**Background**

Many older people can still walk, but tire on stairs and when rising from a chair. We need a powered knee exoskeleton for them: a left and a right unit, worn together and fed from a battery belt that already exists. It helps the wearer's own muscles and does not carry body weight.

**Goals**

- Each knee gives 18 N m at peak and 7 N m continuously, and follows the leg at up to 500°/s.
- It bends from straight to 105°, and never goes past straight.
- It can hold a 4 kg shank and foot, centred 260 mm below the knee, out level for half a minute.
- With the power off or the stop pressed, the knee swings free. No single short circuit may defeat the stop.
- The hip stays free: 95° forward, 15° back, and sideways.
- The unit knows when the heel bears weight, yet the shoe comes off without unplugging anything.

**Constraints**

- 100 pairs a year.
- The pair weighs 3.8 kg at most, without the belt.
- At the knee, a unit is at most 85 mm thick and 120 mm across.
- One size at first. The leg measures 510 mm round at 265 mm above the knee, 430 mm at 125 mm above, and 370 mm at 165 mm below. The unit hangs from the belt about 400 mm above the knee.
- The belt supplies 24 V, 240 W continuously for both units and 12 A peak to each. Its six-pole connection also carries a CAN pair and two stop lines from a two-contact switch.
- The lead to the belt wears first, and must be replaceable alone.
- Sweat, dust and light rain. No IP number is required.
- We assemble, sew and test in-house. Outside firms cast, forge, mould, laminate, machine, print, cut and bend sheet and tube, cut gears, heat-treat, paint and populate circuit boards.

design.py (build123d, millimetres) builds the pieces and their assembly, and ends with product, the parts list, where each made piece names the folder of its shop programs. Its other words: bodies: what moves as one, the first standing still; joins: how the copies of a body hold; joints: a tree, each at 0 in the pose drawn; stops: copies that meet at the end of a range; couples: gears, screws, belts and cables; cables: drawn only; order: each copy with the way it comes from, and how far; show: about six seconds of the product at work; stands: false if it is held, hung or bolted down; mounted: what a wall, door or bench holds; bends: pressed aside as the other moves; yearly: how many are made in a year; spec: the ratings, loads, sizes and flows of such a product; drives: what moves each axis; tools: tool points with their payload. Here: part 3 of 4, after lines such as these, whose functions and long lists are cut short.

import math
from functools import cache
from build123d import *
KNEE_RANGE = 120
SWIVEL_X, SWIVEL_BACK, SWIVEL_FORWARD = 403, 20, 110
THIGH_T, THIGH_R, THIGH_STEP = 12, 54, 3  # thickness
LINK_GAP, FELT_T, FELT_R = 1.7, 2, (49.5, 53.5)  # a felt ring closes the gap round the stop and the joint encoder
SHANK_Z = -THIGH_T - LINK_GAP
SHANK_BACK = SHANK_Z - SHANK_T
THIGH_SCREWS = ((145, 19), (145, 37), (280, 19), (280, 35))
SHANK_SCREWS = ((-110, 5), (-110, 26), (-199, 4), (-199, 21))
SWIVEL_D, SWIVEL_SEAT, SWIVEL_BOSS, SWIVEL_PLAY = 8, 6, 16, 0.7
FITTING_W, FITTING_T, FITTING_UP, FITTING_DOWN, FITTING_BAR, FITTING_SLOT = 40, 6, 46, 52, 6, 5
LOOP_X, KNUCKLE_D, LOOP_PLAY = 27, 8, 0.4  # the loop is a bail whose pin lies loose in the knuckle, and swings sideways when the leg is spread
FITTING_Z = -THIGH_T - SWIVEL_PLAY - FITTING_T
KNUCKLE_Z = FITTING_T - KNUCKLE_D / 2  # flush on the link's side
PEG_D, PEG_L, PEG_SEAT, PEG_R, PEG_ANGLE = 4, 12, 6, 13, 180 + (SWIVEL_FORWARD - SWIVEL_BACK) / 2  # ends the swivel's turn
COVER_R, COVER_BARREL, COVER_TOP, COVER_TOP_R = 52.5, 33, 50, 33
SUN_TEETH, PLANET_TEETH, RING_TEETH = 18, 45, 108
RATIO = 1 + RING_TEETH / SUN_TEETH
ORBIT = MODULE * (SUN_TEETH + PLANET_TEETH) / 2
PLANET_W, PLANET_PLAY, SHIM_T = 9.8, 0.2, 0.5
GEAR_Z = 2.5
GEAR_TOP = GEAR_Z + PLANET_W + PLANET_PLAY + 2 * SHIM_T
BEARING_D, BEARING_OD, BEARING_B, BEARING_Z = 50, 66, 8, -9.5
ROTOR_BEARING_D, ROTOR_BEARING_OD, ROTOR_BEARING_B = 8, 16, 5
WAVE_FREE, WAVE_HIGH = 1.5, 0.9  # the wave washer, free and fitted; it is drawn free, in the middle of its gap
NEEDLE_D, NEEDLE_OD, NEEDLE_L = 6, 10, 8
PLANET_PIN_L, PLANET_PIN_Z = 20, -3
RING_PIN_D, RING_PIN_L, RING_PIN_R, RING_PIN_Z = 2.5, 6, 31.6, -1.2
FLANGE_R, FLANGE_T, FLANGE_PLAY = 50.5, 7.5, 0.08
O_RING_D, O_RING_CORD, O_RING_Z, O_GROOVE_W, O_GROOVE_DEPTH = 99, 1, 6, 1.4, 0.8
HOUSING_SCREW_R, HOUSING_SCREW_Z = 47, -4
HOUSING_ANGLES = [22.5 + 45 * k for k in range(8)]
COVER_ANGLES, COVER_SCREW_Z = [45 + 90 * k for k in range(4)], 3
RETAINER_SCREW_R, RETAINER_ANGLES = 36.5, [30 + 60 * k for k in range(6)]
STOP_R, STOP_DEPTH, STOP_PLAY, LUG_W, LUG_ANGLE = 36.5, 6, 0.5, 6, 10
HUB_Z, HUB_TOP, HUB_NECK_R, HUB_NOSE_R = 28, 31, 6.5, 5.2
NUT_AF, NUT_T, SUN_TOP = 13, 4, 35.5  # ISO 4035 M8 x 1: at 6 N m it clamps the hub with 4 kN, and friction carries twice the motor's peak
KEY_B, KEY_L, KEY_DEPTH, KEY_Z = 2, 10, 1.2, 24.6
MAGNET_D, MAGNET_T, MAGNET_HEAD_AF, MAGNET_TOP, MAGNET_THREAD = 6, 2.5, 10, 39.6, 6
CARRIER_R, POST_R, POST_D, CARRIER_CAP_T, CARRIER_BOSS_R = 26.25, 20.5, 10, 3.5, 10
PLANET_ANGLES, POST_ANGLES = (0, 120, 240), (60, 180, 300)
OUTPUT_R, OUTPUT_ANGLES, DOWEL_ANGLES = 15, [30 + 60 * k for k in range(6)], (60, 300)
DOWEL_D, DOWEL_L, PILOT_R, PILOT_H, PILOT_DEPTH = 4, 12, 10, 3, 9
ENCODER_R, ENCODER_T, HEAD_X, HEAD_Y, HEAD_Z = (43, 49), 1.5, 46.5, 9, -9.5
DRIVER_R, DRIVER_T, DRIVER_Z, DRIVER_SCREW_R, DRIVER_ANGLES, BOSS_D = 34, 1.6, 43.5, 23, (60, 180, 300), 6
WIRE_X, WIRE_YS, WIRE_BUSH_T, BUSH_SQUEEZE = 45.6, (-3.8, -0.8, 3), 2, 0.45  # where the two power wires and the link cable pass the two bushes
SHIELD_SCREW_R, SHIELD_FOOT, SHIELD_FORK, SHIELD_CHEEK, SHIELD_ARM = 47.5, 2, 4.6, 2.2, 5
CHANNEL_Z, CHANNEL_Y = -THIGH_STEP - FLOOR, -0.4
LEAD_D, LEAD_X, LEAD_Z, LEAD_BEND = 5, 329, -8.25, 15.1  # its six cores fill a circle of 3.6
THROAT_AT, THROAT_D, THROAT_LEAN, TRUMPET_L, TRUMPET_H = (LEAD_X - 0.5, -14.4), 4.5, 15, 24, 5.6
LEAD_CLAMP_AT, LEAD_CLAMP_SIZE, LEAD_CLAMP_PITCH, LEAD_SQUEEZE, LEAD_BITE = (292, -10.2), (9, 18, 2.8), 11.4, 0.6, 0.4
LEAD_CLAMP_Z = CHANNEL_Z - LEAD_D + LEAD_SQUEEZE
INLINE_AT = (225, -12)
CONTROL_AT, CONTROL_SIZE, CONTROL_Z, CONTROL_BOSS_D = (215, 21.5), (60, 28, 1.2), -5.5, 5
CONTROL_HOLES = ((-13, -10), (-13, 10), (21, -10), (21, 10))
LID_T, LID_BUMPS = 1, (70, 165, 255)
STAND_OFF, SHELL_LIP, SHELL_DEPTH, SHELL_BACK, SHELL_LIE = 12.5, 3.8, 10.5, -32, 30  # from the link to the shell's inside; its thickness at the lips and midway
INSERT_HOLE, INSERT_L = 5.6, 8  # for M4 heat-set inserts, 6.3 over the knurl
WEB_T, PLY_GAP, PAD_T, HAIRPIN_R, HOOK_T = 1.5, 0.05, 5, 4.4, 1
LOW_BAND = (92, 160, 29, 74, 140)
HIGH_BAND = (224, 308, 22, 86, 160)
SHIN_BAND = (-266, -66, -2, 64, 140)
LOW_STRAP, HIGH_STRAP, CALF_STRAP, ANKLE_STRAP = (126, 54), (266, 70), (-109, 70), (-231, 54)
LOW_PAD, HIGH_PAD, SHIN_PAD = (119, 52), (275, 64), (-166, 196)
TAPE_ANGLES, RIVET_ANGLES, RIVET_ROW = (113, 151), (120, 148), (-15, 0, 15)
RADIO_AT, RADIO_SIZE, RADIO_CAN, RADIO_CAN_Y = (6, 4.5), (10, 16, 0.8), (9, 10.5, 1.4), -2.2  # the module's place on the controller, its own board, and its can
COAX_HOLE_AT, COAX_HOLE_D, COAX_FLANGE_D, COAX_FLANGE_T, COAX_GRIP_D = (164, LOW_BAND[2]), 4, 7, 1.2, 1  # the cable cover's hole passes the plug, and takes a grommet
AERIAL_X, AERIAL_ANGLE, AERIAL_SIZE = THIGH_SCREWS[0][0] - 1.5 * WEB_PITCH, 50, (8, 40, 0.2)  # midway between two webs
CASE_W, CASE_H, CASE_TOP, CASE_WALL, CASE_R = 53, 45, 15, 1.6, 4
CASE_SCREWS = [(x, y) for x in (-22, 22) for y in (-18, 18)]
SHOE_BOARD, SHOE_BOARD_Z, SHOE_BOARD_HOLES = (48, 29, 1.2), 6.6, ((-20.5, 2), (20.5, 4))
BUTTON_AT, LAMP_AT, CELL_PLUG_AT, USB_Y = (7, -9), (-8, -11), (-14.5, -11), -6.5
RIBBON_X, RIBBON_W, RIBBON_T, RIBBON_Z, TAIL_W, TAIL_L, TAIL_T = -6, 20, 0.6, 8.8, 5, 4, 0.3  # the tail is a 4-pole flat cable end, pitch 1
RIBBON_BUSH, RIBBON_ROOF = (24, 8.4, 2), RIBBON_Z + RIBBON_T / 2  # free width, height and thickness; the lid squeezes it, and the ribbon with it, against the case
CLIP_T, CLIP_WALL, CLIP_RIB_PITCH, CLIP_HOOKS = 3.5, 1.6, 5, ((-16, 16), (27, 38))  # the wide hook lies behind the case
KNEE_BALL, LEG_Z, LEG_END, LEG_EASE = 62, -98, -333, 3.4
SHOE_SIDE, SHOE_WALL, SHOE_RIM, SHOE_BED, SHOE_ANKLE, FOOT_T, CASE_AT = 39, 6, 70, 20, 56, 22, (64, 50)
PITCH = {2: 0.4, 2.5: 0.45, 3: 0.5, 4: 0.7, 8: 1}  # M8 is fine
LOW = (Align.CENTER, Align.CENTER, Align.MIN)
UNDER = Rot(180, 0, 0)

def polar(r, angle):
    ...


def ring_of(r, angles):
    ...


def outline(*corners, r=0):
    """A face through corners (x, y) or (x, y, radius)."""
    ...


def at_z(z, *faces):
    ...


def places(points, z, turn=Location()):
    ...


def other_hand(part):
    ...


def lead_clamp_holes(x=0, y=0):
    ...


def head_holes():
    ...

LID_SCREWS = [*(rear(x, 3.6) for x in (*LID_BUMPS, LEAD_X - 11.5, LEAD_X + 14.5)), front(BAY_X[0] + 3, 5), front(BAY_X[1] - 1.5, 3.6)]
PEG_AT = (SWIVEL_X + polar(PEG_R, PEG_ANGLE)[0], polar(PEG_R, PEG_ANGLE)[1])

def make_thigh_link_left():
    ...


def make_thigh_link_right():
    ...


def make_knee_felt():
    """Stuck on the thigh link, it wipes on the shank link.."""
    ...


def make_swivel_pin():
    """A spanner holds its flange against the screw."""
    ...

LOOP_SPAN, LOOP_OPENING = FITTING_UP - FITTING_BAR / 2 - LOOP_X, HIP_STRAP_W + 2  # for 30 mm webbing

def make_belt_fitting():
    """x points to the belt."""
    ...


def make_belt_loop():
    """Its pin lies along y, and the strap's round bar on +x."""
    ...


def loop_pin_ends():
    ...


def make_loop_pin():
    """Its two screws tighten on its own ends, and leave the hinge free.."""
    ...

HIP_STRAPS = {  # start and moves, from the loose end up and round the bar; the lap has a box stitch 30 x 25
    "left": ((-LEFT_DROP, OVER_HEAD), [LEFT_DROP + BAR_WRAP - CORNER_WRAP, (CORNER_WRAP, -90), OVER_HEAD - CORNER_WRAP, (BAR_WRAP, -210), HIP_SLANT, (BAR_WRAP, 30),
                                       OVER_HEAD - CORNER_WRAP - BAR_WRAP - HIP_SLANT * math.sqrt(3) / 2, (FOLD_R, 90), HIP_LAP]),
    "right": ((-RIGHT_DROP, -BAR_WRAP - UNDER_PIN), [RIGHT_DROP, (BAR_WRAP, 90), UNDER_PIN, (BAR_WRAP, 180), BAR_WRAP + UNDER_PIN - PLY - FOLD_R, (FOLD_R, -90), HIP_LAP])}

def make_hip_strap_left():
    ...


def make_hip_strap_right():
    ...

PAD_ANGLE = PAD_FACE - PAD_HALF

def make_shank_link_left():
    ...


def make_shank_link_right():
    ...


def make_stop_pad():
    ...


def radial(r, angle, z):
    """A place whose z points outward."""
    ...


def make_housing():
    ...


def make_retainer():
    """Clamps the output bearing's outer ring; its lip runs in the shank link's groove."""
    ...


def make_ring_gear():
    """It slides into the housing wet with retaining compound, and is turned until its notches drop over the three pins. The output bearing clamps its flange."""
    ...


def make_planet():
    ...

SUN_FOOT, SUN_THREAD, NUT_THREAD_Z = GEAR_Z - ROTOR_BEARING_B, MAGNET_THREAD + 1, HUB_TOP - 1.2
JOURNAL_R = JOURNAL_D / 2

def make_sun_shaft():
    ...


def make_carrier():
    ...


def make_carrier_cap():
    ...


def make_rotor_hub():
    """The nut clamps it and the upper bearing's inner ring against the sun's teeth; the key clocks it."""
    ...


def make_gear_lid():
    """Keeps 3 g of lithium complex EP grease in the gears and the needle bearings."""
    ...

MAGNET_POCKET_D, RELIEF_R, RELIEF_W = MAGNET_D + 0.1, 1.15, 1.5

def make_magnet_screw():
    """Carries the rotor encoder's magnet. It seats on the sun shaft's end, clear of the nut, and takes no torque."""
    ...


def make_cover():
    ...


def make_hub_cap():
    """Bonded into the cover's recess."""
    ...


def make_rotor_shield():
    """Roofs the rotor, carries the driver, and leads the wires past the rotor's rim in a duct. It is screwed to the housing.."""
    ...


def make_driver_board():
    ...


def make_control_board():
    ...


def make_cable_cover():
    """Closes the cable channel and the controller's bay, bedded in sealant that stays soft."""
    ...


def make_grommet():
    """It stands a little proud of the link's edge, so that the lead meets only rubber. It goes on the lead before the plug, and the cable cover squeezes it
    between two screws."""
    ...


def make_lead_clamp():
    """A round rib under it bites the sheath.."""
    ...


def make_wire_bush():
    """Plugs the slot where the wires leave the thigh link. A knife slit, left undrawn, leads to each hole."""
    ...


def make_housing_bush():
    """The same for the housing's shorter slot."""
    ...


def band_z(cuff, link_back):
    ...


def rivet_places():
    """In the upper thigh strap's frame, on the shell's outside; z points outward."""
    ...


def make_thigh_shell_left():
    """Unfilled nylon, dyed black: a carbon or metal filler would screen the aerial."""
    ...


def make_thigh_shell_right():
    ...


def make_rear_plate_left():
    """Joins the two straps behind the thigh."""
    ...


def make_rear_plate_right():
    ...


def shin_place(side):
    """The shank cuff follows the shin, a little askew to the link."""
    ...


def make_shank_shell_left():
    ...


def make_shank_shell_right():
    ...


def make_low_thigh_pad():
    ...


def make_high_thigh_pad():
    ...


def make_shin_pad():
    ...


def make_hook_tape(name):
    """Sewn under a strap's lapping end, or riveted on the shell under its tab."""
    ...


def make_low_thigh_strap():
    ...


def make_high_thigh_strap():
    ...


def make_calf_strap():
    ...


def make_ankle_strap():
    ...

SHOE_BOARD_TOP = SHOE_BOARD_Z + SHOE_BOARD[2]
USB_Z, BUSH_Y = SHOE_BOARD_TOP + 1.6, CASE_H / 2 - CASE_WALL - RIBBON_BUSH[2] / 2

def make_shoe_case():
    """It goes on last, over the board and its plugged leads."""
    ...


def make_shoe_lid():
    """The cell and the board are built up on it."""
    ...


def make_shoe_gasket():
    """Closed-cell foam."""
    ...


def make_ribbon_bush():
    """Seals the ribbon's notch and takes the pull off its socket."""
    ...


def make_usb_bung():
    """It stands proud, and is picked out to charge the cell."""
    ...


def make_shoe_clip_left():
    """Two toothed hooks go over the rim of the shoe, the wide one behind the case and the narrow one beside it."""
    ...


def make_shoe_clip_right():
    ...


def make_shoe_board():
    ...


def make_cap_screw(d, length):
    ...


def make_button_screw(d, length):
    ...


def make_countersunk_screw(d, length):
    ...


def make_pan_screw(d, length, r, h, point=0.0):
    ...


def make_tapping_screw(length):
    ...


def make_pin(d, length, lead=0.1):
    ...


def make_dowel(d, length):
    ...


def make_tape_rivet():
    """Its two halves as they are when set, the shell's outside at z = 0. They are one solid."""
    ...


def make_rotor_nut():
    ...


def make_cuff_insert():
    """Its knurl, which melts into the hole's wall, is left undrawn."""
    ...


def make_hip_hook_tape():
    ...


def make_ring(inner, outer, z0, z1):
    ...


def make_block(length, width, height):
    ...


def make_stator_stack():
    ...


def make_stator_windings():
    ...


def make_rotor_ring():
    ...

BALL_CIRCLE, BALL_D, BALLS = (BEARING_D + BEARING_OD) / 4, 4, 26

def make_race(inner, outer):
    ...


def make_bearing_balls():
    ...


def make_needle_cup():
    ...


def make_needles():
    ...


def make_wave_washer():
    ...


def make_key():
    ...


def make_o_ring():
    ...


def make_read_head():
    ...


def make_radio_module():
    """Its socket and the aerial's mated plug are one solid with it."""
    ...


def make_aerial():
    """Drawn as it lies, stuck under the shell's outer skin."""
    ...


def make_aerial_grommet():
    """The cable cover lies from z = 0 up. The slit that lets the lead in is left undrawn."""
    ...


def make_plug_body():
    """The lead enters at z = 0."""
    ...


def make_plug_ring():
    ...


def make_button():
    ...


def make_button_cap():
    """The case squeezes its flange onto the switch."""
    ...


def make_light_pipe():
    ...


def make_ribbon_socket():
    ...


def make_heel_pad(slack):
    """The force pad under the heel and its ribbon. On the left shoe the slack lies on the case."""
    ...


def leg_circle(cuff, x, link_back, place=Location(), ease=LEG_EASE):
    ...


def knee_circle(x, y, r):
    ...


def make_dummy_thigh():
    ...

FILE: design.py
def make_dummy_shank(leg):
    """With its ankle post and a foot that fills the shoe."""
    with BuildPart() as calf:
        add(Solid.make_loft([knee_circle(-26, 3, 59), *(leg_circle(SHIN_BAND, x, SHANK_BACK, shin_place(1)) for x in (SHIN_BAND[1] + 4, LEG_END))], ruled=True))
        with Locations((0, 0, LEG_Z)):
            Sphere(KNEE_BALL + 0.2, mode=Mode.SUBTRACT)
    with BuildPart() as foot:
        extrude(at_z(SHOE_BED + RIBBON_T, foot_outline(0)), FOOT_T - RIBBON_T)
        with Locations((SHOE_ANKLE, 0, SHOE_BED + RIBBON_T)):
            Cylinder(26, 160, align=LOW)
    with BuildPart() as shank:
        add(calf.part if leg.side > 0 else other_hand(calf.part))
        add(leg.shank.inverse() * leg.shoe * foot.part)
    return shank.part


def foot_outline(ease):
    return outline(*[(x + math.copysign(ease, x - SHOE_ANKLE), way * (28 + ease)) for x, way in ((29.5, -1), (123, -1), (123, 1), (29.5, 1))], r=24)


def make_shoe():
    #        x, half width, sole, top, radius of the top
    rows = ((0, 16, 6, 78, 6), (9, 31, 1, 84, 6), (30, 41, 0, 86, 6), (65, 41, 0, 86, 6), (100, 41, 0, 96, 14), (128, 43, 0, 98, 26), (165, 46, 0, 76, 34), (205, 47, 2, 58, 34),
            (243, 39, 7, 49, 28), (266, 26, 13, 44, 18), (277, 10, 20, 38, 7))
    with BuildPart() as shoe:
        loft([Plane.YZ.offset(x) * outline((-w, z0, 5), (w, z0, 5), (w, z1, r), (-w, z1, r)) for x, w, z0, z1, r in rows])
        with Locations((58, SHOE_SIDE + 10, 60), (58, -SHOE_SIDE - 10, 60)):
            Box(94, 20, 90, mode=Mode.SUBTRACT)
        extrude(Plane.XZ * outline((-5, SHOE_RIM), (88, SHOE_RIM, 20), (118, 110), (-5, 110)), 60, both=True, mode=Mode.SUBTRACT)
        with BuildSketch(Plane.XY.offset(SHOE_BED)):
            with Locations((SHOE_ANKLE, 0)):
                RectangleRounded(96, 2 * (SHOE_SIDE - SHOE_WALL), 15)
        extrude(amount=100, mode=Mode.SUBTRACT)
        extrude(at_z(SHOE_BED, foot_outline(0.1)), FOOT_T + 0.1, mode=Mode.SUBTRACT)
    return shoe.part

# ================================================================ The two units
class Leg:
    """Where a unit stands. side: 1 left, -1 right; knee: degrees of bend; ankle: the shoe's heel (down, forward) and its toe's lift."""

    def __init__(self, name, side, at, lean, yaw, thigh, knee, ankle, plug):
        self.name, self.side, self.knee, self.first = name, side, knee, int(side < 0)
        self.thigh = Pos(*at) * Rot(0, 0, yaw) * Rot(90 - lean, 0, 0) * Rot(0, 0, thigh)
        self.shank = self.thigh * Rot(0, 0, side * knee)
        self.rotor = self.thigh * Rot(0, 0, side * knee * RATIO)
        self.pins = [self.shank * Rot(0, 0, a) * Pos(ORBIT, 0, 0) for a in PLANET_ANGLES]
        self.planets = [pin * Rot(0, 0, -side * knee * RING_TEETH / PLANET_TEETH) for pin in self.pins]
        self.hip_bend = side * (90 - thigh)
        self.swivel = self.thigh * Pos(SWIVEL_X, 0, 0)
        self.fitting = self.swivel * Rot(0, 0, side * self.hip_bend)
        self.loop = self.fitting * Pos(LOOP_X, 0, FITTING_Z + KNUCKLE_Z)
        self.loop_pin = self.loop * Rot(-90, 0, 0)
        self.driver = self.thigh * Pos(0, 0, DRIVER_Z) * UNDER
        self.control = self.thigh * Pos(CONTROL_AT[0], side * CONTROL_AT[1], CONTROL_Z) * UNDER
        self.shoe = self.shank * Plane(origin=(-ankle[0], side * ankle[1], LEG_Z), x_dir=(0, side, 0), z_dir=(1, 0, 0)).location * Rot(0, -ankle[2], 0)
        self.case = self.shoe * Plane(origin=(CASE_AT[0], side * (SHOE_SIDE + CLIP_T), CASE_AT[1]), x_dir=(-side, 0, 0), z_dir=(0, side, 0)).location
        self.plug = Pos(self.handed(self.thigh, *plug).position)

    def handed(self, frame, x, y, z=0):
        return frame * Pos(x, self.side * y, z)

    def cuff(self, cuff, x):
        """For a strap or pad: x points outward, y forward, z along the leg."""
        frame, back = (self.shank * shin_place(self.side), SHANK_BACK) if cuff is SHIN_BAND else (self.thigh, -THIGH_T)
        return frame * Plane(origin=(x, self.side * cuff[2], band_z(cuff, back)), x_dir=(0, 0, 1), z_dir=(-self.side, 0, 0)).location


LEFT = Leg("left", 1, (89, 26.5, 1279), 10, -8, 23, 48.5, (482, -42, -5), (276, -178, -30))
RIGHT = Leg("right", -1, (0, 0, 471.9), 12, 3, 154.6, 66, (457, -14, 7), (278, -122, -22))
LEGS = (LEFT, RIGHT)

# Sockets with their plugs: place on the board, turn, and length, width and height
SOCKETS = {"Power plug": ((24, -7.5), 0, (22, 10.2, 5.2)), "Phase plug": ((24, 8.5), 0, (22, 12, 5.2)), "Thermistor plug": ((21, 20.4), 0, (7, 5.8, 4.3)),
           "Link plug": ((2, -26), 0, (7, 10.8, 4.3)), "Bus plug": ((-26.5, -6.5), 180, (7, 10.8, 4.3)), "Encoder plug": ((-26.5, 6.5), 180, (7, 12, 4.3)), "Lead plug": ((26.5, 0), 0, (7, 8.3, 4.3))}
THERMAL_PAD = ((-4, 20), (22, 16, 3))  # the cover squeezes it to 2.5


def each(place, part):
    """A copy at each place that place(leg) gives, the left unit's first."""
    return [p * part for leg in LEGS for p in (lambda found: found if isinstance(found, list) else [found])(place(leg))]


def on(frame, points, z, turn=Location()):
    return [frame * p for p in places(points, z, turn)]


def mirrored(leg, points):
    return [(x, leg.side * y) for x, y in points]


def socket(name, board, t):
    at, turn, size = SOCKETS[name]
    return each(lambda leg: getattr(leg, board) * Pos(*at, t) * Rot(0, 0, turn), make_block(*size))


def cuff_screws(leg):
    return on(leg.thigh, mirrored(leg, THIGH_SCREWS), -THIGH_T) + on(leg.shank, mirrored(leg, SHANK_SCREWS), SHANK_BACK)


def tape_rivets(leg):
    return [leg.cuff(HIGH_BAND, HIGH_STRAP[0]) * place for place in rivet_places()]


def stop_pad_place(leg):
    return leg.shank * Rot(0, 0, leg.side * PAD_ANGLE) * Pos(0, 0, SHANK_Z - STOP_DEPTH)


def rotor_bearings(frame):
    return [frame * Pos(0, 0, SUN_FOOT), frame * Pos(0, 0, GEAR_TOP)]


def lead_clamp_place(leg):
    return leg.handed(leg.thigh, *LEAD_CLAMP_AT, LEAD_CLAMP_Z) * UNDER


def hip_strap_place(leg):
    return leg.loop * Pos(LOOP_SPAN, 0, 0) * Rot(90, 0, 0)


def hip_hook_place(leg):
    x, y = HIP_STRAPS[leg.name][0]
    return hip_strap_place(leg) * Pos(x, y + (WEB_T + HOOK_T) / 2)


NEEDLE_Z = (GEAR_Z + GEAR_TOP - NEEDLE_L) / 2

if __name__ == "__main__":
    assembly = Compound(children=[
        LEFT.thigh * make_thigh_link_left(),  # Thigh link left-1
        RIGHT.thigh * make_thigh_link_right(),  # Thigh link right-1
        LEFT.shank * make_shank_link_left(),  # Shank link left-1
        RIGHT.shank * make_shank_link_right(),  # Shank link right-1
        *each(lambda leg: leg.thigh, make_housing()),  # Housing
        *each(lambda leg: leg.thigh, make_cover()),  # Cover
        *each(lambda leg: leg.thigh, make_hub_cap()),  # Hub cap
        *each(lambda leg: leg.thigh, make_retainer()),  # Retainer
        *each(lambda leg: leg.thigh, make_ring_gear()),  # Ring gear
        *each(lambda leg: leg.thigh, make_gear_lid()),  # Gear lid
        *each(lambda leg: leg.thigh, make_rotor_shield()),  # Rotor shield
        *each(lambda leg: leg.thigh, make_stator_stack()),  # Stator
        *each(lambda leg: leg.thigh, make_stator_windings()),  # Stator windings
        *each(lambda leg: leg.rotor, make_rotor_ring()),  # Rotor
        *each(lambda leg: leg.rotor, make_rotor_hub()),  # Rotor hub
        *each(lambda leg: leg.rotor, make_sun_shaft()),  # Sun shaft
        *each(lambda leg: leg.rotor, make_magnet_screw()),  # Magnet screw
        *each(lambda leg: leg.rotor * Pos(0, 0, HUB_TOP), make_rotor_nut()),  # Rotor nut
        *each(lambda leg: leg.rotor * Pos(0, 0, MAGNET_TOP - MAGNET_T), make_pin(MAGNET_D, MAGNET_T)),  # Encoder magnet
        *each(lambda leg: leg.rotor * radial(JOURNAL_R - KEY_DEPTH, 0, KEY_Z), make_key()),  # Rotor key
        *each(lambda leg: rotor_bearings(leg.rotor), make_ring(ROTOR_BEARING_D / 2, 5.3, 0, ROTOR_BEARING_B)),  # Rotor bearing inner ring
        *each(lambda leg: rotor_bearings(leg.shank), make_ring(5.35, ROTOR_BEARING_OD / 2, 0, ROTOR_BEARING_B)),  # Rotor bearing outer ring
        *each(lambda leg: leg.shank * Pos(0, 0, SUN_FOOT - (WAVE_FREE + WAVE_HIGH) / 2), make_wave_washer()),  # Preload washer
        *each(lambda leg: leg.shank, make_carrier()),  # Carrier
        *each(lambda leg: leg.shank, make_carrier_cap()),  # Carrier cap
        *each(lambda leg: on(leg.shank, ring_of(POST_R, POST_ANGLES), GEAR_TOP + CARRIER_CAP_T), make_cap_screw(3, 10)),  # Carrier screw
        *each(lambda leg: [p * Pos(0, 0, GEAR_Z + SHIM_T + PLANET_PLAY / 2) for p in leg.planets], make_planet()),  # Planet
        *each(lambda leg: [p * Pos(0, 0, NEEDLE_Z) for p in leg.planets], make_needle_cup()),  # Needle cup
        *each(lambda leg: [p * Pos(0, 0, NEEDLE_Z) for p in leg.planets], make_needles()),  # Needles
        *each(lambda leg: [p * Pos(0, 0, PLANET_PIN_Z) for p in leg.pins], make_dowel(NEEDLE_D, PLANET_PIN_L)),  # Planet pin
        *each(lambda leg: [p * Pos(0, 0, z) for z in (GEAR_Z, GEAR_TOP - SHIM_T) for p in leg.pins], make_ring(NEEDLE_D / 2 + 0.05, 6, 0, SHIM_T)),  # Thrust washer
        *each(lambda leg: leg.thigh * Pos(0, 0, BEARING_Z), make_race(BALL_CIRCLE + 0.3 * BALL_D, BEARING_OD / 2)),  # Output bearing outer ring
        *each(lambda leg: leg.shank * Pos(0, 0, BEARING_Z), make_race(BEARING_D / 2, BALL_CIRCLE - 0.3 * BALL_D)),  # Output bearing inner ring
        *each(lambda leg: leg.thigh * Pos(0, 0, BEARING_Z), make_bearing_balls()),  # Output bearing balls
        *each(lambda leg: on(leg.thigh, ring_of(RING_PIN_R, POST_ANGLES), RING_PIN_Z), make_pin(RING_PIN_D, RING_PIN_L)),  # Ring pin
        *each(stop_pad_place, make_stop_pad()),  # Stop pad
        *each(lambda leg: leg.thigh * Pos(0, 0, -THIGH_T - FELT_T), make_knee_felt()),  # Knee felt
        *each(lambda leg: on(leg.shank, ring_of(OUTPUT_R, DOWEL_ANGLES), BEARING_Z - DOWEL_L / 2), make_dowel(DOWEL_D, DOWEL_L)),  # Output dowel
        *each(lambda leg: on(leg.shank, ring_of(OUTPUT_R, OUTPUT_ANGLES), SHANK_BACK, UNDER), make_countersunk_screw(4, 20)),  # Output screw
        *each(lambda leg: on(leg.thigh, ring_of(RETAINER_SCREW_R, RETAINER_ANGLES), -THIGH_T, UNDER), make_countersunk_screw(2.5, 8)),  # Retainer screw
        *each(lambda leg: on(leg.thigh, ring_of(HOUSING_SCREW_R, HOUSING_ANGLES), HOUSING_SCREW_Z, UNDER), make_cap_screw(3, 10)),  # Housing screw
        *each(lambda leg: [leg.thigh * radial(COVER_R, a, COVER_SCREW_Z) for a in COVER_ANGLES], make_countersunk_screw(2, 6)),  # Cover screw
        *each(lambda leg: on(leg.thigh, ring_of(SHIELD_SCREW_R, DRIVER_ANGLES), FLANGE_T + SHIELD_FOOT), make_cap_screw(2, 6)),  # Shield screw
        *each(lambda leg: leg.thigh * Pos(0, 0, O_RING_Z), make_o_ring()),  # Cover O-ring
        *each(lambda leg: leg.driver, make_driver_board()),  # Driver board
        *each(lambda leg: on(leg.thigh, ring_of(DRIVER_SCREW_R, DRIVER_ANGLES), DRIVER_Z), make_tapping_screw(6.5)),  # Driver screw
        *each(lambda leg: leg.driver * Pos(*THERMAL_PAD[0]) * UNDER, make_block(*THERMAL_PAD[1])),  # Thermal pad
        *socket("Power plug", "driver", DRIVER_T),  # Power plug
        *socket("Phase plug", "driver", DRIVER_T),  # Phase plug
        *socket("Thermistor plug", "driver", DRIVER_T),  # Thermistor plug
        *socket("Link plug", "driver", DRIVER_T),  # Link plug
        *each(lambda leg: leg.shank, make_ring(ENCODER_R[0] + 0.05, ENCODER_R[1] - 0.05, SHANK_Z - ENCODER_T, SHANK_Z)),  # Encoder ring
        *each(lambda leg: leg.thigh * Pos(HEAD_X, 0, HEAD_Z) * UNDER, make_read_head()),  # Read head
        *each(lambda leg: on(leg.thigh, head_holes(), HEAD_Z - 1, UNDER), make_pan_screw(2, 6, 2, 1.6)),  # Read head screw
        *each(lambda leg: leg.control, make_control_board()),  # Control board
        *each(lambda leg: on(leg.control, CONTROL_HOLES, CONTROL_SIZE[2]), make_pan_screw(2, 4, 2, 1.6)),  # Control board screw
        *socket("Bus plug", "control", CONTROL_SIZE[2]),  # Bus plug
        *socket("Encoder plug", "control", CONTROL_SIZE[2]),  # Encoder plug
        *socket("Lead plug", "control", CONTROL_SIZE[2]),  # Lead plug
        *each(lambda leg: leg.control * Pos(*RADIO_AT, CONTROL_SIZE[2]), make_radio_module()),  # Radio module
        *each(lambda leg: leg.cuff(LOW_BAND, AERIAL_X), make_aerial()),  # Aerial
        *each(lambda leg: leg.handed(leg.thigh, *COAX_HOLE_AT, -THIGH_T - LID_T), make_aerial_grommet()),  # Aerial grommet
        *each(lambda leg: leg.thigh * (Pos(0, 0, -THIGH_T - LID_T) if leg is LEFT else Pos(0, 0, -THIGH_T) * UNDER), make_cable_cover()),  # Cable cover
        *each(lambda leg: on(leg.thigh, mirrored(leg, LID_SCREWS), -THIGH_T - LID_T, UNDER), make_button_screw(2.5, 5)),  # Cable cover screw
        *each(lambda leg: leg.handed(leg.thigh, *THROAT_AT, LEAD_Z) * (Location() if leg is LEFT else UNDER), make_grommet()),  # Grommet
        *each(lambda leg: leg.thigh * Pos(0, 0, -WIRE_BUSH_T), make_wire_bush()),  # Wire bush
        *each(lambda leg: leg.thigh, make_housing_bush()),  # Housing bush
        *each(lambda leg: leg.handed(leg.thigh, *INLINE_AT, CHANNEL_Z) * UNDER, make_block(*SOCKETS["Power plug"][2])),  # Inline plug
        *each(lead_clamp_place, make_lead_clamp()),  # Lead clamp
        *each(lambda leg: on(lead_clamp_place(leg), lead_clamp_holes(), LEAD_CLAMP_SIZE[2]), make_countersunk_screw(2, 6)),  # Lead clamp screw
        *each(lambda leg: leg.plug, make_plug_body()),  # Belt plug
        *each(lambda leg: leg.plug, make_plug_ring()),  # Belt plug ring
        *each(lambda leg: leg.swivel * Pos(0, 0, SWIVEL_SEAT - THIGH_T), make_swivel_pin()),  # Swivel pin
        *each(lambda leg: leg.swivel, make_button_screw(4, 14)),  # Swivel screw
        *each(lambda leg: leg.handed(leg.thigh, *PEG_AT, PEG_SEAT - THIGH_T - PEG_L), make_dowel(PEG_D, PEG_L)),  # Swivel peg
        *each(lambda leg: leg.swivel * Pos(0, 0, -THIGH_T - SHIM_T), make_ring(SWIVEL_D / 2 + 0.05, 7, 0, SHIM_T)),  # Swivel washer
        *each(lambda leg: leg.fitting * Pos(0, 0, FITTING_Z), make_belt_fitting()),  # Belt fitting
        *each(lambda leg: leg.loop, make_belt_loop()),  # Belt loop
        *each(lambda leg: leg.loop_pin, make_loop_pin()),  # Loop pin
        *each(lambda leg: [leg.loop_pin * end for end in loop_pin_ends()], make_ring(1.35, 3, 0, SHIM_T)),  # Loop pin washer
        *each(lambda leg: [leg.loop_pin * end * Pos(0, 0, SHIM_T) for end in loop_pin_ends()], make_button_screw(2.5, 5)),  # Loop pin screw
        hip_strap_place(LEFT) * make_hip_strap_left(),  # Hip strap left-1
        hip_strap_place(RIGHT) * make_hip_strap_right(),  # Hip strap right-1
        *each(hip_hook_place, make_hip_hook_tape()),  # Hip hook tape
        LEFT.thigh * Rot(SHELL_LIE, 0, 0) * make_thigh_shell_left(),  # Thigh shell left-1
        RIGHT.thigh * Rot(-SHELL_LIE, 0, 0) * make_thigh_shell_right(),  # Thigh shell right-1
        LEFT.shank * shin_place(1) * Rot(SHELL_LIE, 0, 0) * make_shank_shell_left(),  # Shank shell left-1
        RIGHT.shank * shin_place(-1) * Rot(-SHELL_LIE, 0, 0) * make_shank_shell_right(),  # Shank shell right-1
        LEFT.thigh * make_rear_plate_left(),  # Rear plate left-1
        RIGHT.thigh * make_rear_plate_right(),  # Rear plate right-1
        *each(cuff_screws, make_cuff_insert()),  # Cuff insert
        *each(lambda leg: on(leg.thigh, mirrored(leg, THIGH_SCREWS), 0), make_button_screw(4, 20)),  # Thigh cuff screw
        *each(lambda leg: on(leg.shank, mirrored(leg, SHANK_SCREWS), SHANK_Z), make_button_screw(4, 16)),  # Shank cuff screw
        *each(lambda leg: leg.cuff(LOW_BAND, LOW_PAD[0]), make_low_thigh_pad()),  # Low thigh pad
        *each(lambda leg: leg.cuff(HIGH_BAND, HIGH_PAD[0]), make_high_thigh_pad()),  # High thigh pad
        *each(lambda leg: leg.cuff(SHIN_BAND, SHIN_PAD[0]), make_shin_pad()),  # Shin pad
        *each(lambda leg: leg.cuff(LOW_BAND, LOW_STRAP[0]), make_low_thigh_strap()),  # Low thigh strap
        *each(lambda leg: leg.cuff(HIGH_BAND, HIGH_STRAP[0]), make_high_thigh_strap()),  # High thigh strap
        *each(lambda leg: leg.cuff(SHIN_BAND, CALF_STRAP[0]), make_calf_strap()),  # Calf strap
        *each(lambda leg: leg.cuff(SHIN_BAND, ANKLE_STRAP[0]), make_ankle_strap()),  # Ankle strap
        *each(lambda leg: leg.cuff(LOW_BAND, LOW_STRAP[0]), make_hook_tape("low_thigh")),  # Low thigh hook tape
        *each(lambda leg: leg.cuff(HIGH_BAND, HIGH_STRAP[0]), make_hook_tape("high_thigh")),  # High thigh hook tape
        *each(tape_rivets, make_tape_rivet()),  # Tape rivet
        *each(lambda leg: leg.cuff(SHIN_BAND, CALF_STRAP[0]), make_hook_tape("calf")),  # Calf hook tape
        *each(lambda leg: leg.cuff(SHIN_BAND, ANKLE_STRAP[0]), make_hook_tape("ankle")),  # Ankle hook tape
        *each(lambda leg: leg.case, make_shoe_case()),  # Shoe case
        *each(lambda leg: leg.case, make_shoe_lid()),  # Shoe lid
        *each(lambda leg: leg.case * Pos(0, 0, CASE_WALL), make_shoe_gasket()),  # Shoe gasket
        *each(lambda leg: leg.case * Pos(RIBBON_X, BUSH_Y + RIBBON_BUSH[2] / 2, RIBBON_ROOF + 0.1) * Rot(90, 0, 0), make_ribbon_bush()),  # Ribbon bush
        *each(lambda leg: leg.case * Plane.YZ.offset(CASE_W / 2 - CASE_WALL).location * Pos(USB_Y, USB_Z), make_usb_bung()),  # USB bung
        LEFT.case * make_shoe_clip_left(),  # Shoe clip left-1
        RIGHT.case * make_shoe_clip_right(),  # Shoe clip right-1
        *each(lambda leg: leg.case * Pos(0, 0, SHOE_BOARD_Z), make_shoe_board()),  # Shoe board
        *each(lambda leg: leg.case * Pos(0, 0, CASE_WALL), make_block(31.5, 20, 4)),  # Shoe cell
        *each(lambda leg: leg.case * Pos(*CELL_PLUG_AT, SHOE_BOARD_TOP), make_block(4, 7, 3)),  # Cell plug
        *each(lambda leg: leg.case * Pos(RIBBON_X, SHOE_BOARD[1] / 2 - 2.5, SHOE_BOARD_TOP), make_ribbon_socket()),  # Ribbon socket
        *each(lambda leg: leg.case * Pos(*BUTTON_AT, SHOE_BOARD_TOP), make_button()),  # Shoe button
        *each(lambda leg: leg.case * Pos(*BUTTON_AT, SHOE_BOARD_TOP), make_button_cap()),  # Button cap
        *each(lambda leg: leg.case * Pos(*LAMP_AT, CASE_TOP), make_light_pipe()),  # Light pipe
        *each(lambda leg: on(leg.case, SHOE_BOARD_HOLES, SHOE_BOARD_TOP), make_tapping_screw(6.5)),  # Shoe board screw
        *each(lambda leg: on(leg.case, CASE_SCREWS, -CLIP_WALL, UNDER), make_tapping_screw(9.5)),  # Shoe case screw
        LEFT.case * make_heel_pad(True),  # Heel pad left-1
        RIGHT.case * make_heel_pad(False),  # Heel pad right-1
        LEFT.thigh * make_dummy_thigh(),  # Dummy thigh left-1
        RIGHT.thigh * other_hand(make_dummy_thigh()),  # Dummy thigh right-1
        LEFT.shank * make_dummy_shank(LEFT),  # Dummy shank left-1
        RIGHT.shank * make_dummy_shank(RIGHT),  # Dummy shank right-1
        *each(lambda leg: leg.shoe, make_shoe()),  # Shoe
    ])


# ================================================================ The product
RED, SILVER, BLACK, WHITE = "#8c1a20 paint", "aluminium", "black plastic", "#efede6 plastic"
MADE = {  # material and finish; a star marks a left and a right piece
    "Thigh link*": ("aluminium 7075-T6", RED), "Shank link*": ("aluminium 7075-T6", RED),
    "Housing": ("aluminium 6061-T6", SILVER), "Cover": ("aluminium 6061-T6", SILVER), "Hub cap": ("aluminium 6061-T6", "#b01c22 paint"), "Retainer": ("aluminium 6061-T6", SILVER),
    "Ring gear": ("alloy steel 42CrMo4", "steel"), "Sun shaft": ("case-hardening steel 16MnCr5", "steel"), "Planet": ("case-hardening steel 16MnCr5", "steel"),
    "Carrier": ("aluminium 7075-T6", SILVER), "Carrier cap": ("aluminium 7075-T6", SILVER), "Rotor hub": ("aluminium 7075-T6", SILVER),
    "Magnet screw": ("brass C360", "brass"), "Swivel pin": ("stainless steel 303", "stainless steel"), "Loop pin": ("stainless steel 303", "stainless steel"),
    "Gear lid": ("PA12", BLACK), "Rotor shield": ("PA12", BLACK), "Belt fitting": ("PA12", BLACK), "Belt loop": ("PA12", BLACK), "Lead clamp": ("PA12", BLACK),
    "Thigh shell*": ("PA12", BLACK), "Rear plate*": ("PA12", BLACK), "Shank shell*": ("PA12", BLACK),
    "Shoe case": ("PA12", "white plastic"), "Shoe lid": ("PA12", "white plastic"), "Shoe clip*": ("PA12", BLACK),
    "Cable cover": ("ABS", BLACK), "Stop pad": ("TPU", "black rubber"), "Knee felt": ("felt", "black rubber"), "Grommet": ("rubber EPDM", "black rubber"), "Wire bush": ("rubber EPDM", "black rubber"),
    "Housing bush": ("rubber EPDM", "black rubber"), "Ribbon bush": ("rubber EPDM", "black rubber"), "USB bung": ("rubber EPDM", "black rubber"), "Shoe gasket": ("foam", "black rubber"),
    "Low thigh pad": ("foam", "black rubber"), "High thigh pad": ("foam", "black rubber"), "Shin pad": ("foam", "black rubber"),
    "Low thigh strap": ("fabric", "black rubber"), "High thigh strap": ("fabric", "black rubber"), "Calf strap": ("fabric", "black rubber"), "Ankle strap": ("fabric", "black rubber"),
    "Hip strap*": ("fabric", "black rubber"), "Driver board": ("FR4", "green plastic"), "Control board": ("FR4", "green plastic"), "Shoe board": ("FR4", "green plastic")}
STANDARD = {  # the nut and every screw that goes into metal get medium threadlocker, which also seals the housing's through holes
    # The screws of the ABS cable cover have a dry nylon patch instead, because the liquid cracks ABS
    "Rotor bearing inner ring": "BEARING 688", "Rotor bearing outer ring": "BEARING 688", "Cover O-ring": "ORING 99x1",
    "Ring pin": "ISO2338 2.5x6", "Rotor nut": "ISO4035 M8x1", "Loop pin screw": "ISO7380 M2.5x5", "Loop pin washer": "ISO7089 M2.5",
    "Carrier screw": "ISO4762 M3x10", "Housing screw": "ISO4762 M3x10", "Shield screw": "ISO4762 M2x6", "Driver screw": "TAPPING 2.2x6.5",
    "Output screw": "ISO10642 M4x20", "Retainer screw": "ISO10642 M2.5x8", "Cover screw": "ISO10642 M2x6", "Lead clamp screw": "ISO10642 M2x6",
    "Thigh cuff screw": "ISO7380 M4x20", "Shank cuff screw": "ISO7380 M4x16", "Swivel screw": "ISO7380 M4x14", "Cable cover screw": "ISO7380 M2.5x5",
    "Read head screw": "ISO7045 M2x6", "Control board screw": "ISO7045 M2x4", "Shoe board screw": "TAPPING 2.2x6.5", "Shoe case screw": "TAPPING 2.2x9.5"}
MOTOR = "frameless outer-rotor brushless motor 81 x 12, 24 V, 1.2 N m rated at 6 A, 2.8 N m peak at 14 A, with thermistor"
OUTPUT_BEARING, NEEDLE_BEARING = "sealed thin section bearing 50 x 66 x 8, four-point, 5 kN", "drawn cup needle bearing HK0608, 6 x 10 x 8"
DOWEL = ("hardened dowel pin 4 m6 x 12, steel, ISO 8734", "steel", "steel", 1.2)
BELT_PLUG = "circular cable plug with locking ring, 6 poles, keyed, 60 V 15 A"
UNITS = {  # name, material, finish and grams
    "Stator": (MOTOR, "steel", "steel", 132), "Stator windings": (MOTOR, "copper", "copper", 58), "Rotor": (MOTOR, "steel", "blackened steel", 84),
    "Output bearing outer ring": (OUTPUT_BEARING, "steel", "steel", 29.2), "Output bearing inner ring": (OUTPUT_BEARING, "steel", "steel", 25.4), "Output bearing balls": (OUTPUT_BEARING, "steel", "steel", 7.8),
    "Needle cup": (NEEDLE_BEARING, "steel", "steel", 1.16), "Needles": (NEEDLE_BEARING, "steel", "steel", 0.95),
    "Preload washer": ("wave spring washer for a 16 mm bearing bore, 15.6 x 12.8 x 0.2, 1.5 high, 20 N at 0.9", "spring steel", "blackened steel", 0.1),
    "Swivel washer": ("shim ring 8 x 14 x 0.5, steel, DIN 988", "steel", "steel", 0.4),
    "Thrust washer": ("shim ring 6 x 12 x 0.5, steel, DIN 988", "steel", "steel", 0.33), "Rotor key": ("parallel key DIN6885 A 2 x 2 x 10, steel C45", "steel", "steel", 0.3),
    "Planet pin": ("hardened dowel pin 6 m6 x 20, steel, ISO 8734", "steel", "steel", 4.4), "Output dowel": DOWEL, "Swivel peg": DOWEL,
    "Cuff insert": ("heat-set insert M4 x 8, brass, 6.3 over the knurl, for a 5.6 hole", "brass", "brass", 0.9),
    "Low thigh hook tape": ("sew-on hook tape 50 x 58", "fabric", BLACK, 1), "High thigh hook tape": ("woven hook tape 50 x 60", "fabric", BLACK, 1),
    "Tape rivet": ("double cap rivet, brass, caps 8, stem 3, for a grip of 3 to 4", "brass", "blackened steel", 0.5),
    "Calf hook tape": ("sew-on hook tape 50 x 60", "fabric", BLACK, 1), "Ankle hook tape": ("sew-on hook tape 50 x 50", "fabric", BLACK, 0.9), "Hip hook tape": ("sew-on hook tape 30 x 45", "fabric", BLACK, 0.5),
    "Encoder magnet": ("diametrically magnetised disc magnet 6 x 2.5, NdFeB N35H, for an on-axis angle sensor", "steel", "chrome", 0.5),
    "Encoder ring": ("magnetic code ring 86 x 98 x 1.5 for an absolute encoder", "steel", "blackened steel", 12), "Read head": ("absolute magnetic encoder read head, 17 bit, SPI, 3.3 V, potted", "FR4", "green plastic", 1),
    "Thermal pad": ("soft thermal gap pad 22 x 16 x 3, 6 W/mK, one side adhesive", "silicone", "light blue plastic", 3.2),
    "Radio module": ("Bluetooth module Raytac MDBT42Q-U512KV2, 3.3 V, with a U.FL socket for an external antenna", "FR4", "steel", 0.7),
    "Aerial": ("self-adhesive film dipole antenna 40 x 8, 2.4 GHz, 2 dBi, for plastic walls, with 200 mm of 1.13 coaxial lead and a U.FL plug", "polyimide", BLACK, 0.15),
    "Aerial grommet": ("split silicone grommet for a hole of 4 in 1 mm sheet, bore 1", "silicone", "black rubber", 0.1),
    # Each socket and its mated plug are one block
    "Power plug": ("XT30 board socket with cable plug, 2 poles, keyed, 15 A", "PA6", "yellow plastic", 2), "Phase plug": ("MR30 board socket with cable plug, 3 poles, keyed, 15 A", "PA6", "yellow plastic", 2.6),
    "Inline plug": ("XT30 cable plug and socket, 2 poles, keyed, 15 A, on mounting tape", "PA6", "yellow plastic", 2),
    "Thermistor plug": ("JST GH socket with plug, 2 poles, 1 A", "PA6", WHITE, 0.2), "Link plug": ("JST GH socket with plug, 6 poles, 1 A", "PA6", WHITE, 0.4),
    "Bus plug": ("JST GH socket with plug, 6 poles, 1 A", "PA6", WHITE, 0.4), "Encoder plug": ("JST GH socket with plug, 7 poles, 1 A", "PA6", WHITE, 0.45),
    "Lead plug": ("JST GH socket with plug, 4 poles, 1 A", "PA6", WHITE, 0.3), "Cell plug": ("JST SH socket with plug, 2 poles, 1 A", "PA6", WHITE, 0.1),
    "Ribbon socket": ("flat cable socket with locking clip, 4 poles, pitch 1, 1 A", "PA6", WHITE, 0.1),
    "Belt plug": (BELT_PLUG, "PA6", BLACK, 17), "Belt plug ring": (BELT_PLUG, "PA6", "#12808c plastic", 4),
    # The cell's thermistor belongs to its own protection circuit, so two leads leave it
    "Shoe cell": ("lithium polymer cell 402030, 3.7 V 200 mAh, with protection circuit and thermistor", "aluminium", "aluminium", 5.5),
    "Shoe button": ("tactile switch 6 x 6 x 7, SMD, 50 mA", "PA6", BLACK, 0.3), "Button cap": ("sealing cap for a 6 x 6 tactile switch", "silicone", "black rubber", 0.15),
    "Light pipe": ("light pipe 3 x 5.5", "PC", "clear", 0.1),
    "Heel pad*": ("force sensing heel pad 48 with ribbon tail", "silicone", "#4f8f9c plastic", 4)}
PROPS = {"Dummy thigh*": ("display leg, thigh", WHITE), "Dummy shank*": ("display leg, shank and foot", WHITE), "Shoe": ("sports shoe, size 42", "#dcd8e6 plastic")}


def hands(name):
    return [f"{name[:-1]} {leg.name}" for leg in LEGS] if name.endswith("*") else [name]


pieces = {n: {"folder": n.lower().replace(" ", "_"), "material": material, "finish": finish} for name, (material, finish) in MADE.items() for n in hands(name)}
pieces |= {name: {"bought": size} for name, size in STANDARD.items()}
pieces |= {n: {"bought": unit, "material": material, "finish": finish, "grams": grams} for name, (unit, material, finish, grams) in UNITS.items() for n in hands(name)}
pieces |= {n: {"bought": prop, "material": "foam", "finish": finish, "prop": True} for name, (prop, finish) in PROPS.items() for n in hands(name)}
for name in ("Preload washer", *hands("Heel pad*"), *hands("Shoe clip*")):
    pieces[name]["flexible"] = True
for name in ("Thigh cuff screw", "Shank cuff screw", "Swivel screw"):
    pieces[name]["finish"] = "stainless steel"
for name in ("Loop pin screw", "Loop pin washer"):
    pieces[name]["finish"] = "blackened steel"
pieces["Tape rivet"]["set"] = True
pieces["Magnet screw"]["threads"] = [{"male": True, "d": 3, "pitch": PITCH[3], "from": [0, 0, SUN_TOP - RELIEF_W], "to": [0, 0, SUN_TOP - MAGNET_THREAD]}]

pieces["Sun shaft"]["threads"] = [{"male": False, "d": 3, "pitch": PITCH[3], "from": [0, 0, SUN_TOP], "to": [0, 0, SUN_TOP - SUN_THREAD]},
                                  {"male": True, "d": 8, "pitch": PITCH[8], "from": [0, 0, SUN_TOP], "to": [0, 0, NUT_THREAD_Z]}]
pieces["Cuff insert"]["threads"] = [{"male": False, "d": 4, "pitch": PITCH[4], "from": [0, 0, 0], "to": [0, 0, -INSERT_L]}]

COUNTS = {"Carrier screw": 3, "Planet": 3, "Needle cup": 3, "Needles": 3, "Planet pin": 3, "Thrust washer": 6, "Ring pin": 3, "Output dowel": 2, "Output screw": 6, "Retainer screw": 6,
          "Housing screw": 8, "Cover screw": 4, "Shield screw": 3, "Driver screw": 3, "Read head screw": 2, "Control board screw": 4, "Cable cover screw": len(LID_SCREWS),
          "Cuff insert": 8, "Thigh cuff screw": 4, "Shank cuff screw": 4, "Shoe board screw": 2, "Shoe case screw": 4, "Rotor bearing inner ring": 2, "Rotor bearing outer ring": 2,
          "Loop pin washer": 2, "Loop pin screw": 2, "Lead clamp screw": 2, "Tape rivet": len(RIVET_ANGLES) * len(RIVET_ROW)}
CUFF_STRAPS = ("Low thigh strap", "High thigh strap", "Calf strap", "Ankle strap")
DRIVER_PLUGS, CONTROL_PLUGS = ("Power plug", "Phase plug", "Thermistor plug", "Link plug"), ("Bus plug", "Encoder plug", "Lead plug")


def copies(leg, *names):
    """One unit's copies of these pieces."""
    return [f"{name[:-1]} {leg.name}-1" if name.endswith("*") else f"{name}-{leg.first * COUNTS.get(name, 1) + k + 1}" for name in names for k in range(COUNTS.get(name, 1))]


def spot(frame, *point):
    return [round(c, 3) for c in (frame * Pos(*point)).position]


def way(frame, *direction):
    return [round(c, 5) for c in ((frame * Pos(*direction)).position - frame.position).normalized()]


def bodies_of(leg):
    c = lambda *names: copies(leg, *names)
    shank = c("Shank link*", "Carrier", "Carrier cap", "Carrier screw", "Planet pin", "Thrust washer", "Output bearing inner ring", "Rotor bearing outer ring", "Preload washer", "Stop pad", "Output dowel",
              "Output screw", "Encoder ring", "Shank shell*", "Shank cuff screw", "Shin pad", "Calf strap", "Ankle strap", "Calf hook tape", "Ankle hook tape") + c("Cuff insert")[4:]
    foot = c("Dummy shank*", "Shoe", "Shoe case", "Shoe lid", "Shoe clip*", "Shoe board", "Shoe cell", "Cell plug", "Ribbon socket", "Shoe button", "Light pipe", "Shoe board screw", "Shoe case screw", "Heel pad*",
             "Shoe gasket", "Ribbon bush", "USB bung", "Button cap")
    bodies = {"shank": shank + foot, "rotor": c("Rotor", "Rotor hub", "Sun shaft", "Rotor nut", "Magnet screw", "Encoder magnet", "Rotor key", "Rotor bearing inner ring"),
              "fitting": c("Belt fitting"), "hip": c("Belt loop", "Loop pin", "Loop pin washer", "Loop pin screw", "Hip strap*", "Hip hook tape"), "plug": c("Belt plug", "Belt plug ring")}
    bodies |= {f"planet {k + 1}": list(parts) for k, parts in enumerate(zip(c("Planet"), c("Needle cup"), c("Needles")))}
    return {f"{leg.name} {name}": parts for name, parts in bodies.items()}


def joins_of(leg):
    c = lambda *names: copies(leg, *names)
    table = [("press", "Housing", ("Ring pin", "Housing bush")), ("press", "Carrier", ("Planet pin", "Output dowel", "Output bearing inner ring")),
             ("press", "Sun shaft", ("Rotor bearing inner ring",)), ("press", "Thigh link*", ("Swivel peg", "Wire bush")), ("press", "Shoe case", ("USB bung",)),
             ("glue", "Housing", ("Ring gear", "Stator", "Gear lid")), ("glue", "Rotor hub", ("Rotor",)), ("glue", "Magnet screw", ("Encoder magnet",)), ("glue", "Cover", ("Hub cap",)),
             ("glue", "Shank link*", ("Encoder ring", "Stop pad")), ("glue", "Shoe case", ("Light pipe",)),
             ("stake", "Thigh shell*", ("Tape rivet",)), ("stake", "High thigh hook tape", ("Tape rivet",)),
             # These stick by tape and can be peeled off
             ("glue", "Thigh link*", ("Inline plug", "Knee felt")), ("glue", "Thigh shell*", ("Low thigh pad", "High thigh pad", "Aerial")), ("glue", "Shank shell*", ("Shin pad",)),
             ("glue", "Shoe lid", ("Shoe cell", "Shoe gasket")), ("glue", "Driver board", ("Thermal pad",)),
             ("solder", "Driver board", DRIVER_PLUGS), ("solder", "Control board", (*CONTROL_PLUGS, "Radio module")), ("solder", "Shoe board", ("Shoe button", "Cell plug", "Ribbon socket")), ("clamp", "Ribbon socket", ("Heel pad*",)),
             # Each strap is sewn to itself round a bar of its shell or loop
             ("sew", "Thigh shell*", ("Low thigh strap", "High thigh strap")), ("sew", "Shank shell*", ("Calf strap", "Ankle strap")), ("sew", "Belt loop", ("Hip strap*",)),
             ("sew", "Low thigh strap", ("Low thigh hook tape",)), ("sew", "Calf strap", ("Calf hook tape",)), ("sew", "Ankle strap", ("Ankle hook tape",)), ("sew", "Hip strap*", ("Hip hook tape",)),
             ("sew", "Rear plate*", ("Low thigh strap", "High thigh strap")), ("clamp", "Shoe", ("Shoe clip*",)),
             ("rests", "Shin pad", ("Dummy shank*",))]  # the straps draw the leg against the pad
    joins = [[part, *c(host), how] for how, host, parts in table for part in c(*parts)]
    joins += [[cup, planet, "press"] for cup, planet in zip(c("Needle cup"), c("Planet"))]
    # The knurled inserts are melted in with a hot tip
    return joins + [[insert, c("Thigh shell*", "Shank shell*")[k // 4], "press"] for k, insert in enumerate(c("Cuff insert"))]


def joints_of(leg):
    n, axis = leg.name, way(leg.thigh, 0, 0, leg.side)
    hinge = lambda name, on, moves, at, axis, **more: {"name": f"{n} {name}", "type": "hinge", "on": on if on == "frame" else f"{n} {on}", "moves": f"{n} {moves}", "at": at, "axis": axis, **more}
    return [hinge("knee", "frame", "shank", spot(leg.thigh, 0, 0, BEARING_Z + BEARING_B / 2), axis, range=[-leg.knee, KNEE_RANGE - leg.knee]),
            hinge("rotor", "frame", "rotor", spot(leg.thigh, 0, 0, GEAR_TOP), axis),
            *[hinge(f"planet {k + 1}", "shank", f"planet {k + 1}", spot(pin, 0, 0, (GEAR_Z + GEAR_TOP) / 2), axis) for k, pin in enumerate(leg.pins)],
            # Nothing holds these two: they follow the wearer's hip and belt
            hinge("belt swivel", "frame", "fitting", spot(leg.swivel, 0, 0, FITTING_Z + FITTING_T / 2), axis, range=[-SWIVEL_BACK - leg.hip_bend, SWIVEL_FORWARD - leg.hip_bend], holds_by="hand"),
            hinge("hip hinge", "fitting", "hip", spot(leg.loop, 0, 0, 0), way(leg.loop, 0, -1, 0), slack=True),
            {"name": f"{n} plug", "type": "ball", "on": "frame", "moves": f"{n} plug", "at": spot(leg.plug, 0, 0, 0), "axis": [0, 0, 1], "range": [-20, 20], "slack": True}]


def stops_of(leg):
    swivel = next(joint for joint in joints_of(leg) if joint["name"].endswith("belt swivel"))
    straight = {"joint": f"{leg.name} knee", "at": -leg.knee, "between": copies(leg, "Shank link*", "Housing")}
    return [straight, *[{"joint": swivel["name"], "at": end, "between": copies(leg, "Belt fitting", "Swivel peg")} for end in swivel["range"]]]


def couples_of(leg):
    n, planets = leg.name, copies(leg, "Planet")
    return [*[{"follows": f"{n} planet {k + 1}", "drive": f"{n} knee", "ratio": -RING_TEETH / PLANET_TEETH, "between": [planet, *copies(leg, "Ring gear")]} for k, planet in enumerate(planets)],
            {"follows": f"{n} rotor", "drive": f"{n} knee", "ratio": RATIO, "between": [*copies(leg, "Sun shaft"), planets[0]]}]


def order_of(leg):
    c = lambda *names: copies(leg, *names)
    out, inward, forward = (way(leg.thigh, *d) for d in ((0, 0, 1), (0, 0, -1), (0, leg.side, 0)))
    case_out, case_in, shoe_up = way(leg.case, 0, 0, 1), way(leg.case, 0, 0, -1), way(leg.shoe, 0, 0, 1)
    first = lambda *names: {"put": c(*names)}
    put = lambda parts, direction, travel: {"put": c(parts) if isinstance(parts, str) else parts, "from": direction, "travel": travel}
    threaded = lambda *names: [{"put": [part], "in_place": "threaded"} for part in c(*names)]
    group = lambda name, steps, direction, travel: [{"group": f"{leg.name} {name}", "steps": steps}, put([f"@{leg.name} {name}"], direction, travel)]
    into_cuff = lambda cuff: way(leg.cuff(cuff, 0), *polar(-1, (SHELL_BACK + cuff[4]) / 2), 0)
    bearings, washers, inserts = list(zip(c("Rotor bearing inner ring"), c("Rotor bearing outer ring"))), c("Thrust washer"), c("Cuff insert")
    planets = [step for k, (planet, cup, needles) in enumerate(zip(c("Planet"), c("Needle cup"), c("Needles")))
               for step in group(f"planet set {k + 1}", [{"put": [planet]}, put([cup, needles], out, 12)], out, 36)]
    carrier = [first("Carrier"), put("Output dowel", inward, 10), put("Planet pin", out, 18), put("Preload washer", out, 22), put(washers[:3], out, 18),
               *group("sun", [first("Sun shaft"), put(list(bearings[0]), inward, 8)], out, 24), *planets, put(washers[3:], out, 8), put(list(bearings[1]), out, 24),
               put("Carrier cap", out, 24), put("Carrier screw", out, 22),
               put(c("Output bearing inner ring", "Output bearing outer ring", "Output bearing balls"), inward, 18)]
    driver = [first("Driver board"), put(c(*DRIVER_PLUGS), inward, 8), put("Thermal pad", out, 6)]
    # The power wires and the link cable are laid through the housing's slot before the stator goes on, and the shield comes down over them and the motor's leads.
    # All are slipped into its duct and plugged into the driver in the open; the cover carries nothing and goes straight on.
    actuator = [first("Housing"), put("Ring pin", inward, 16), put("Ring gear", inward, 26), *group("carrier", carrier, inward, 48),
                put("Retainer", inward, 14), put("Retainer screw", inward, 18), put(c("Stator", "Stator windings"), out, 30),
                {"put": c("Rotor key"), "path": [[3 * v for v in way(leg.rotor, 1, 0, 0)], [20 * v for v in out]]}, put("Gear lid", out, 18),
                *group("magnet ring", [first("Rotor hub"), put("Rotor", inward, 22)], out, 26), put("Rotor nut", out, 8),
                *group("magnet holder", [first("Magnet screw"), put("Encoder magnet", out, 5)], out, 10), put("Rotor shield", out, 38), put("Shield screw", out, 40),
                *group("driver", driver, out, 12), put("Driver screw", out, 10), put("Cover O-ring", out, 44), *group("cover", [first("Cover"), put("Hub cap", out, 8)], out, 50),
                *[put([screw], way(leg.thigh, *polar(1, a), 0), 8) for screw, a in zip(c("Cover screw"), COVER_ANGLES)]]
    # The aerial's plug goes through the cable cover's hole and onto the radio module in the open; the cover slides down the lead, and the aerial hangs outside until the cuff is on.
    thigh = [put("Housing bush", inward, 20), put("Thigh link*", inward, 26), put("Housing screw", inward, 22), put("Wire bush", inward, 16),
             put("Read head", inward, 12), put("Read head screw", inward, 16),
             *group("controller", [first("Control board"), put(c(*CONTROL_PLUGS, "Radio module"), inward, 8)], inward, 14), put("Control board screw", inward, 16),
             put("Inline plug", inward, 12), put("Grommet", inward, 12), put("Lead clamp", inward, 12), put("Lead clamp screw", inward, 12),
             put("Cable cover", inward, 8), put("Cable cover screw", inward, 12), put("Aerial grommet", inward, 12), put("Knee felt", inward, 12)]
    shank = [*group("shank link", [first("Shank link*"), put("Encoder ring", out, 8), put("Stop pad", out, 12)], inward, 14), put("Output screw", inward, 24)]
    fitting = [first("Belt fitting"), put("Belt loop", way(leg.loop, 1, 0, 0), 10), put("Loop pin", way(leg.loop, 0, 1, 0), FITTING_W + 2),
               *[put([part], way(leg.loop_pin * end, 0, 0, 1), 8) for name in ("Loop pin washer", "Loop pin screw") for part, end in zip(c(name), loop_pin_ends())]]
    hip = [put("Swivel peg", inward, 8), put("Swivel washer", inward, 8), *group("belt fitting", fitting, inward, 8), put("Swivel pin", inward, 14), put("Swivel screw", out, 16),
           *threaded("Hip strap*"), put("Hip hook tape", out, 1)]
    # Once the cuff is on, the aerial is stuck in, its lead is laid in the groove with a drop of the cover's sealant at the rim, and the lower pad covers both.
    cuffs = [*group("thigh cuff", [first("Thigh shell*"), put(inserts[:4], out, 8), put("High thigh hook tape", way(leg.cuff(HIGH_BAND, 0), *polar(1, sum(TAPE_ANGLES) / 2), 0), 8),
                                   *[put([rivet], way(place, 0, 0, 1), 8) for rivet, place in zip(c("Tape rivet"), tape_rivets(leg))],
                                   put("High thigh pad", into_cuff(HIGH_BAND), 110)], inward, 20),
             put("Thigh cuff screw", out, 20), put("Aerial", way(leg.cuff(LOW_BAND, 0), *polar(-1, AERIAL_ANGLE), 0), 100), put("Low thigh pad", into_cuff(LOW_BAND), 100),
             *group("shank cuff", [first("Shank shell*"), put(inserts[4:], out, 8), put("Shin pad", into_cuff(SHIN_BAND), 90)], inward, 20), put("Shank cuff screw", out, 16)]
    module = [first("Shoe lid"), put("Shoe gasket", case_out, 8), put("Shoe cell", case_out, 8),
              *group("shoe electronics", [first("Shoe board"), put(c("Shoe button", "Cell plug", "Ribbon socket"), case_out, 8), put("Button cap", case_out, 6)], case_out, 8),
              put("Shoe board screw", case_out, 10), put("Ribbon bush", case_out, 12), *threaded("Heel pad*"),
              *group("shoe case", [first("Shoe case"), put("Light pipe", case_out, 8), put("USB bung", way(leg.case, 1, 0, 0), 5)], case_out, 16),
              put("Shoe clip*", case_in, 12), put("Shoe case screw", case_in, 12)]
    # Straps, hook tapes and rear plate are sewn on in the shop and only closed on the leg
    worn = [put("Dummy thigh*", into_cuff(LOW_BAND), 200), put("Dummy shank*", way(leg.shank * shin_place(leg.side), -1, 0, 0), 320), put("Rear plate*", [-v for v in forward], 60),
            *threaded(*CUFF_STRAPS, "Low thigh hook tape", "Calf hook tape", "Ankle hook tape"),
            {"put": c("Shoe"), "path": [[20 * v for v in way(leg.shoe, 1, 0, 0)], [-85 * v for v in shoe_up]]}, *group("shoe module", module, shoe_up, 36)]
    return [*actuator, *thigh, *shank, *hip, *cuffs, *worn, put(c("Belt plug", "Belt plug ring"), [0, 0, -1], 20)]
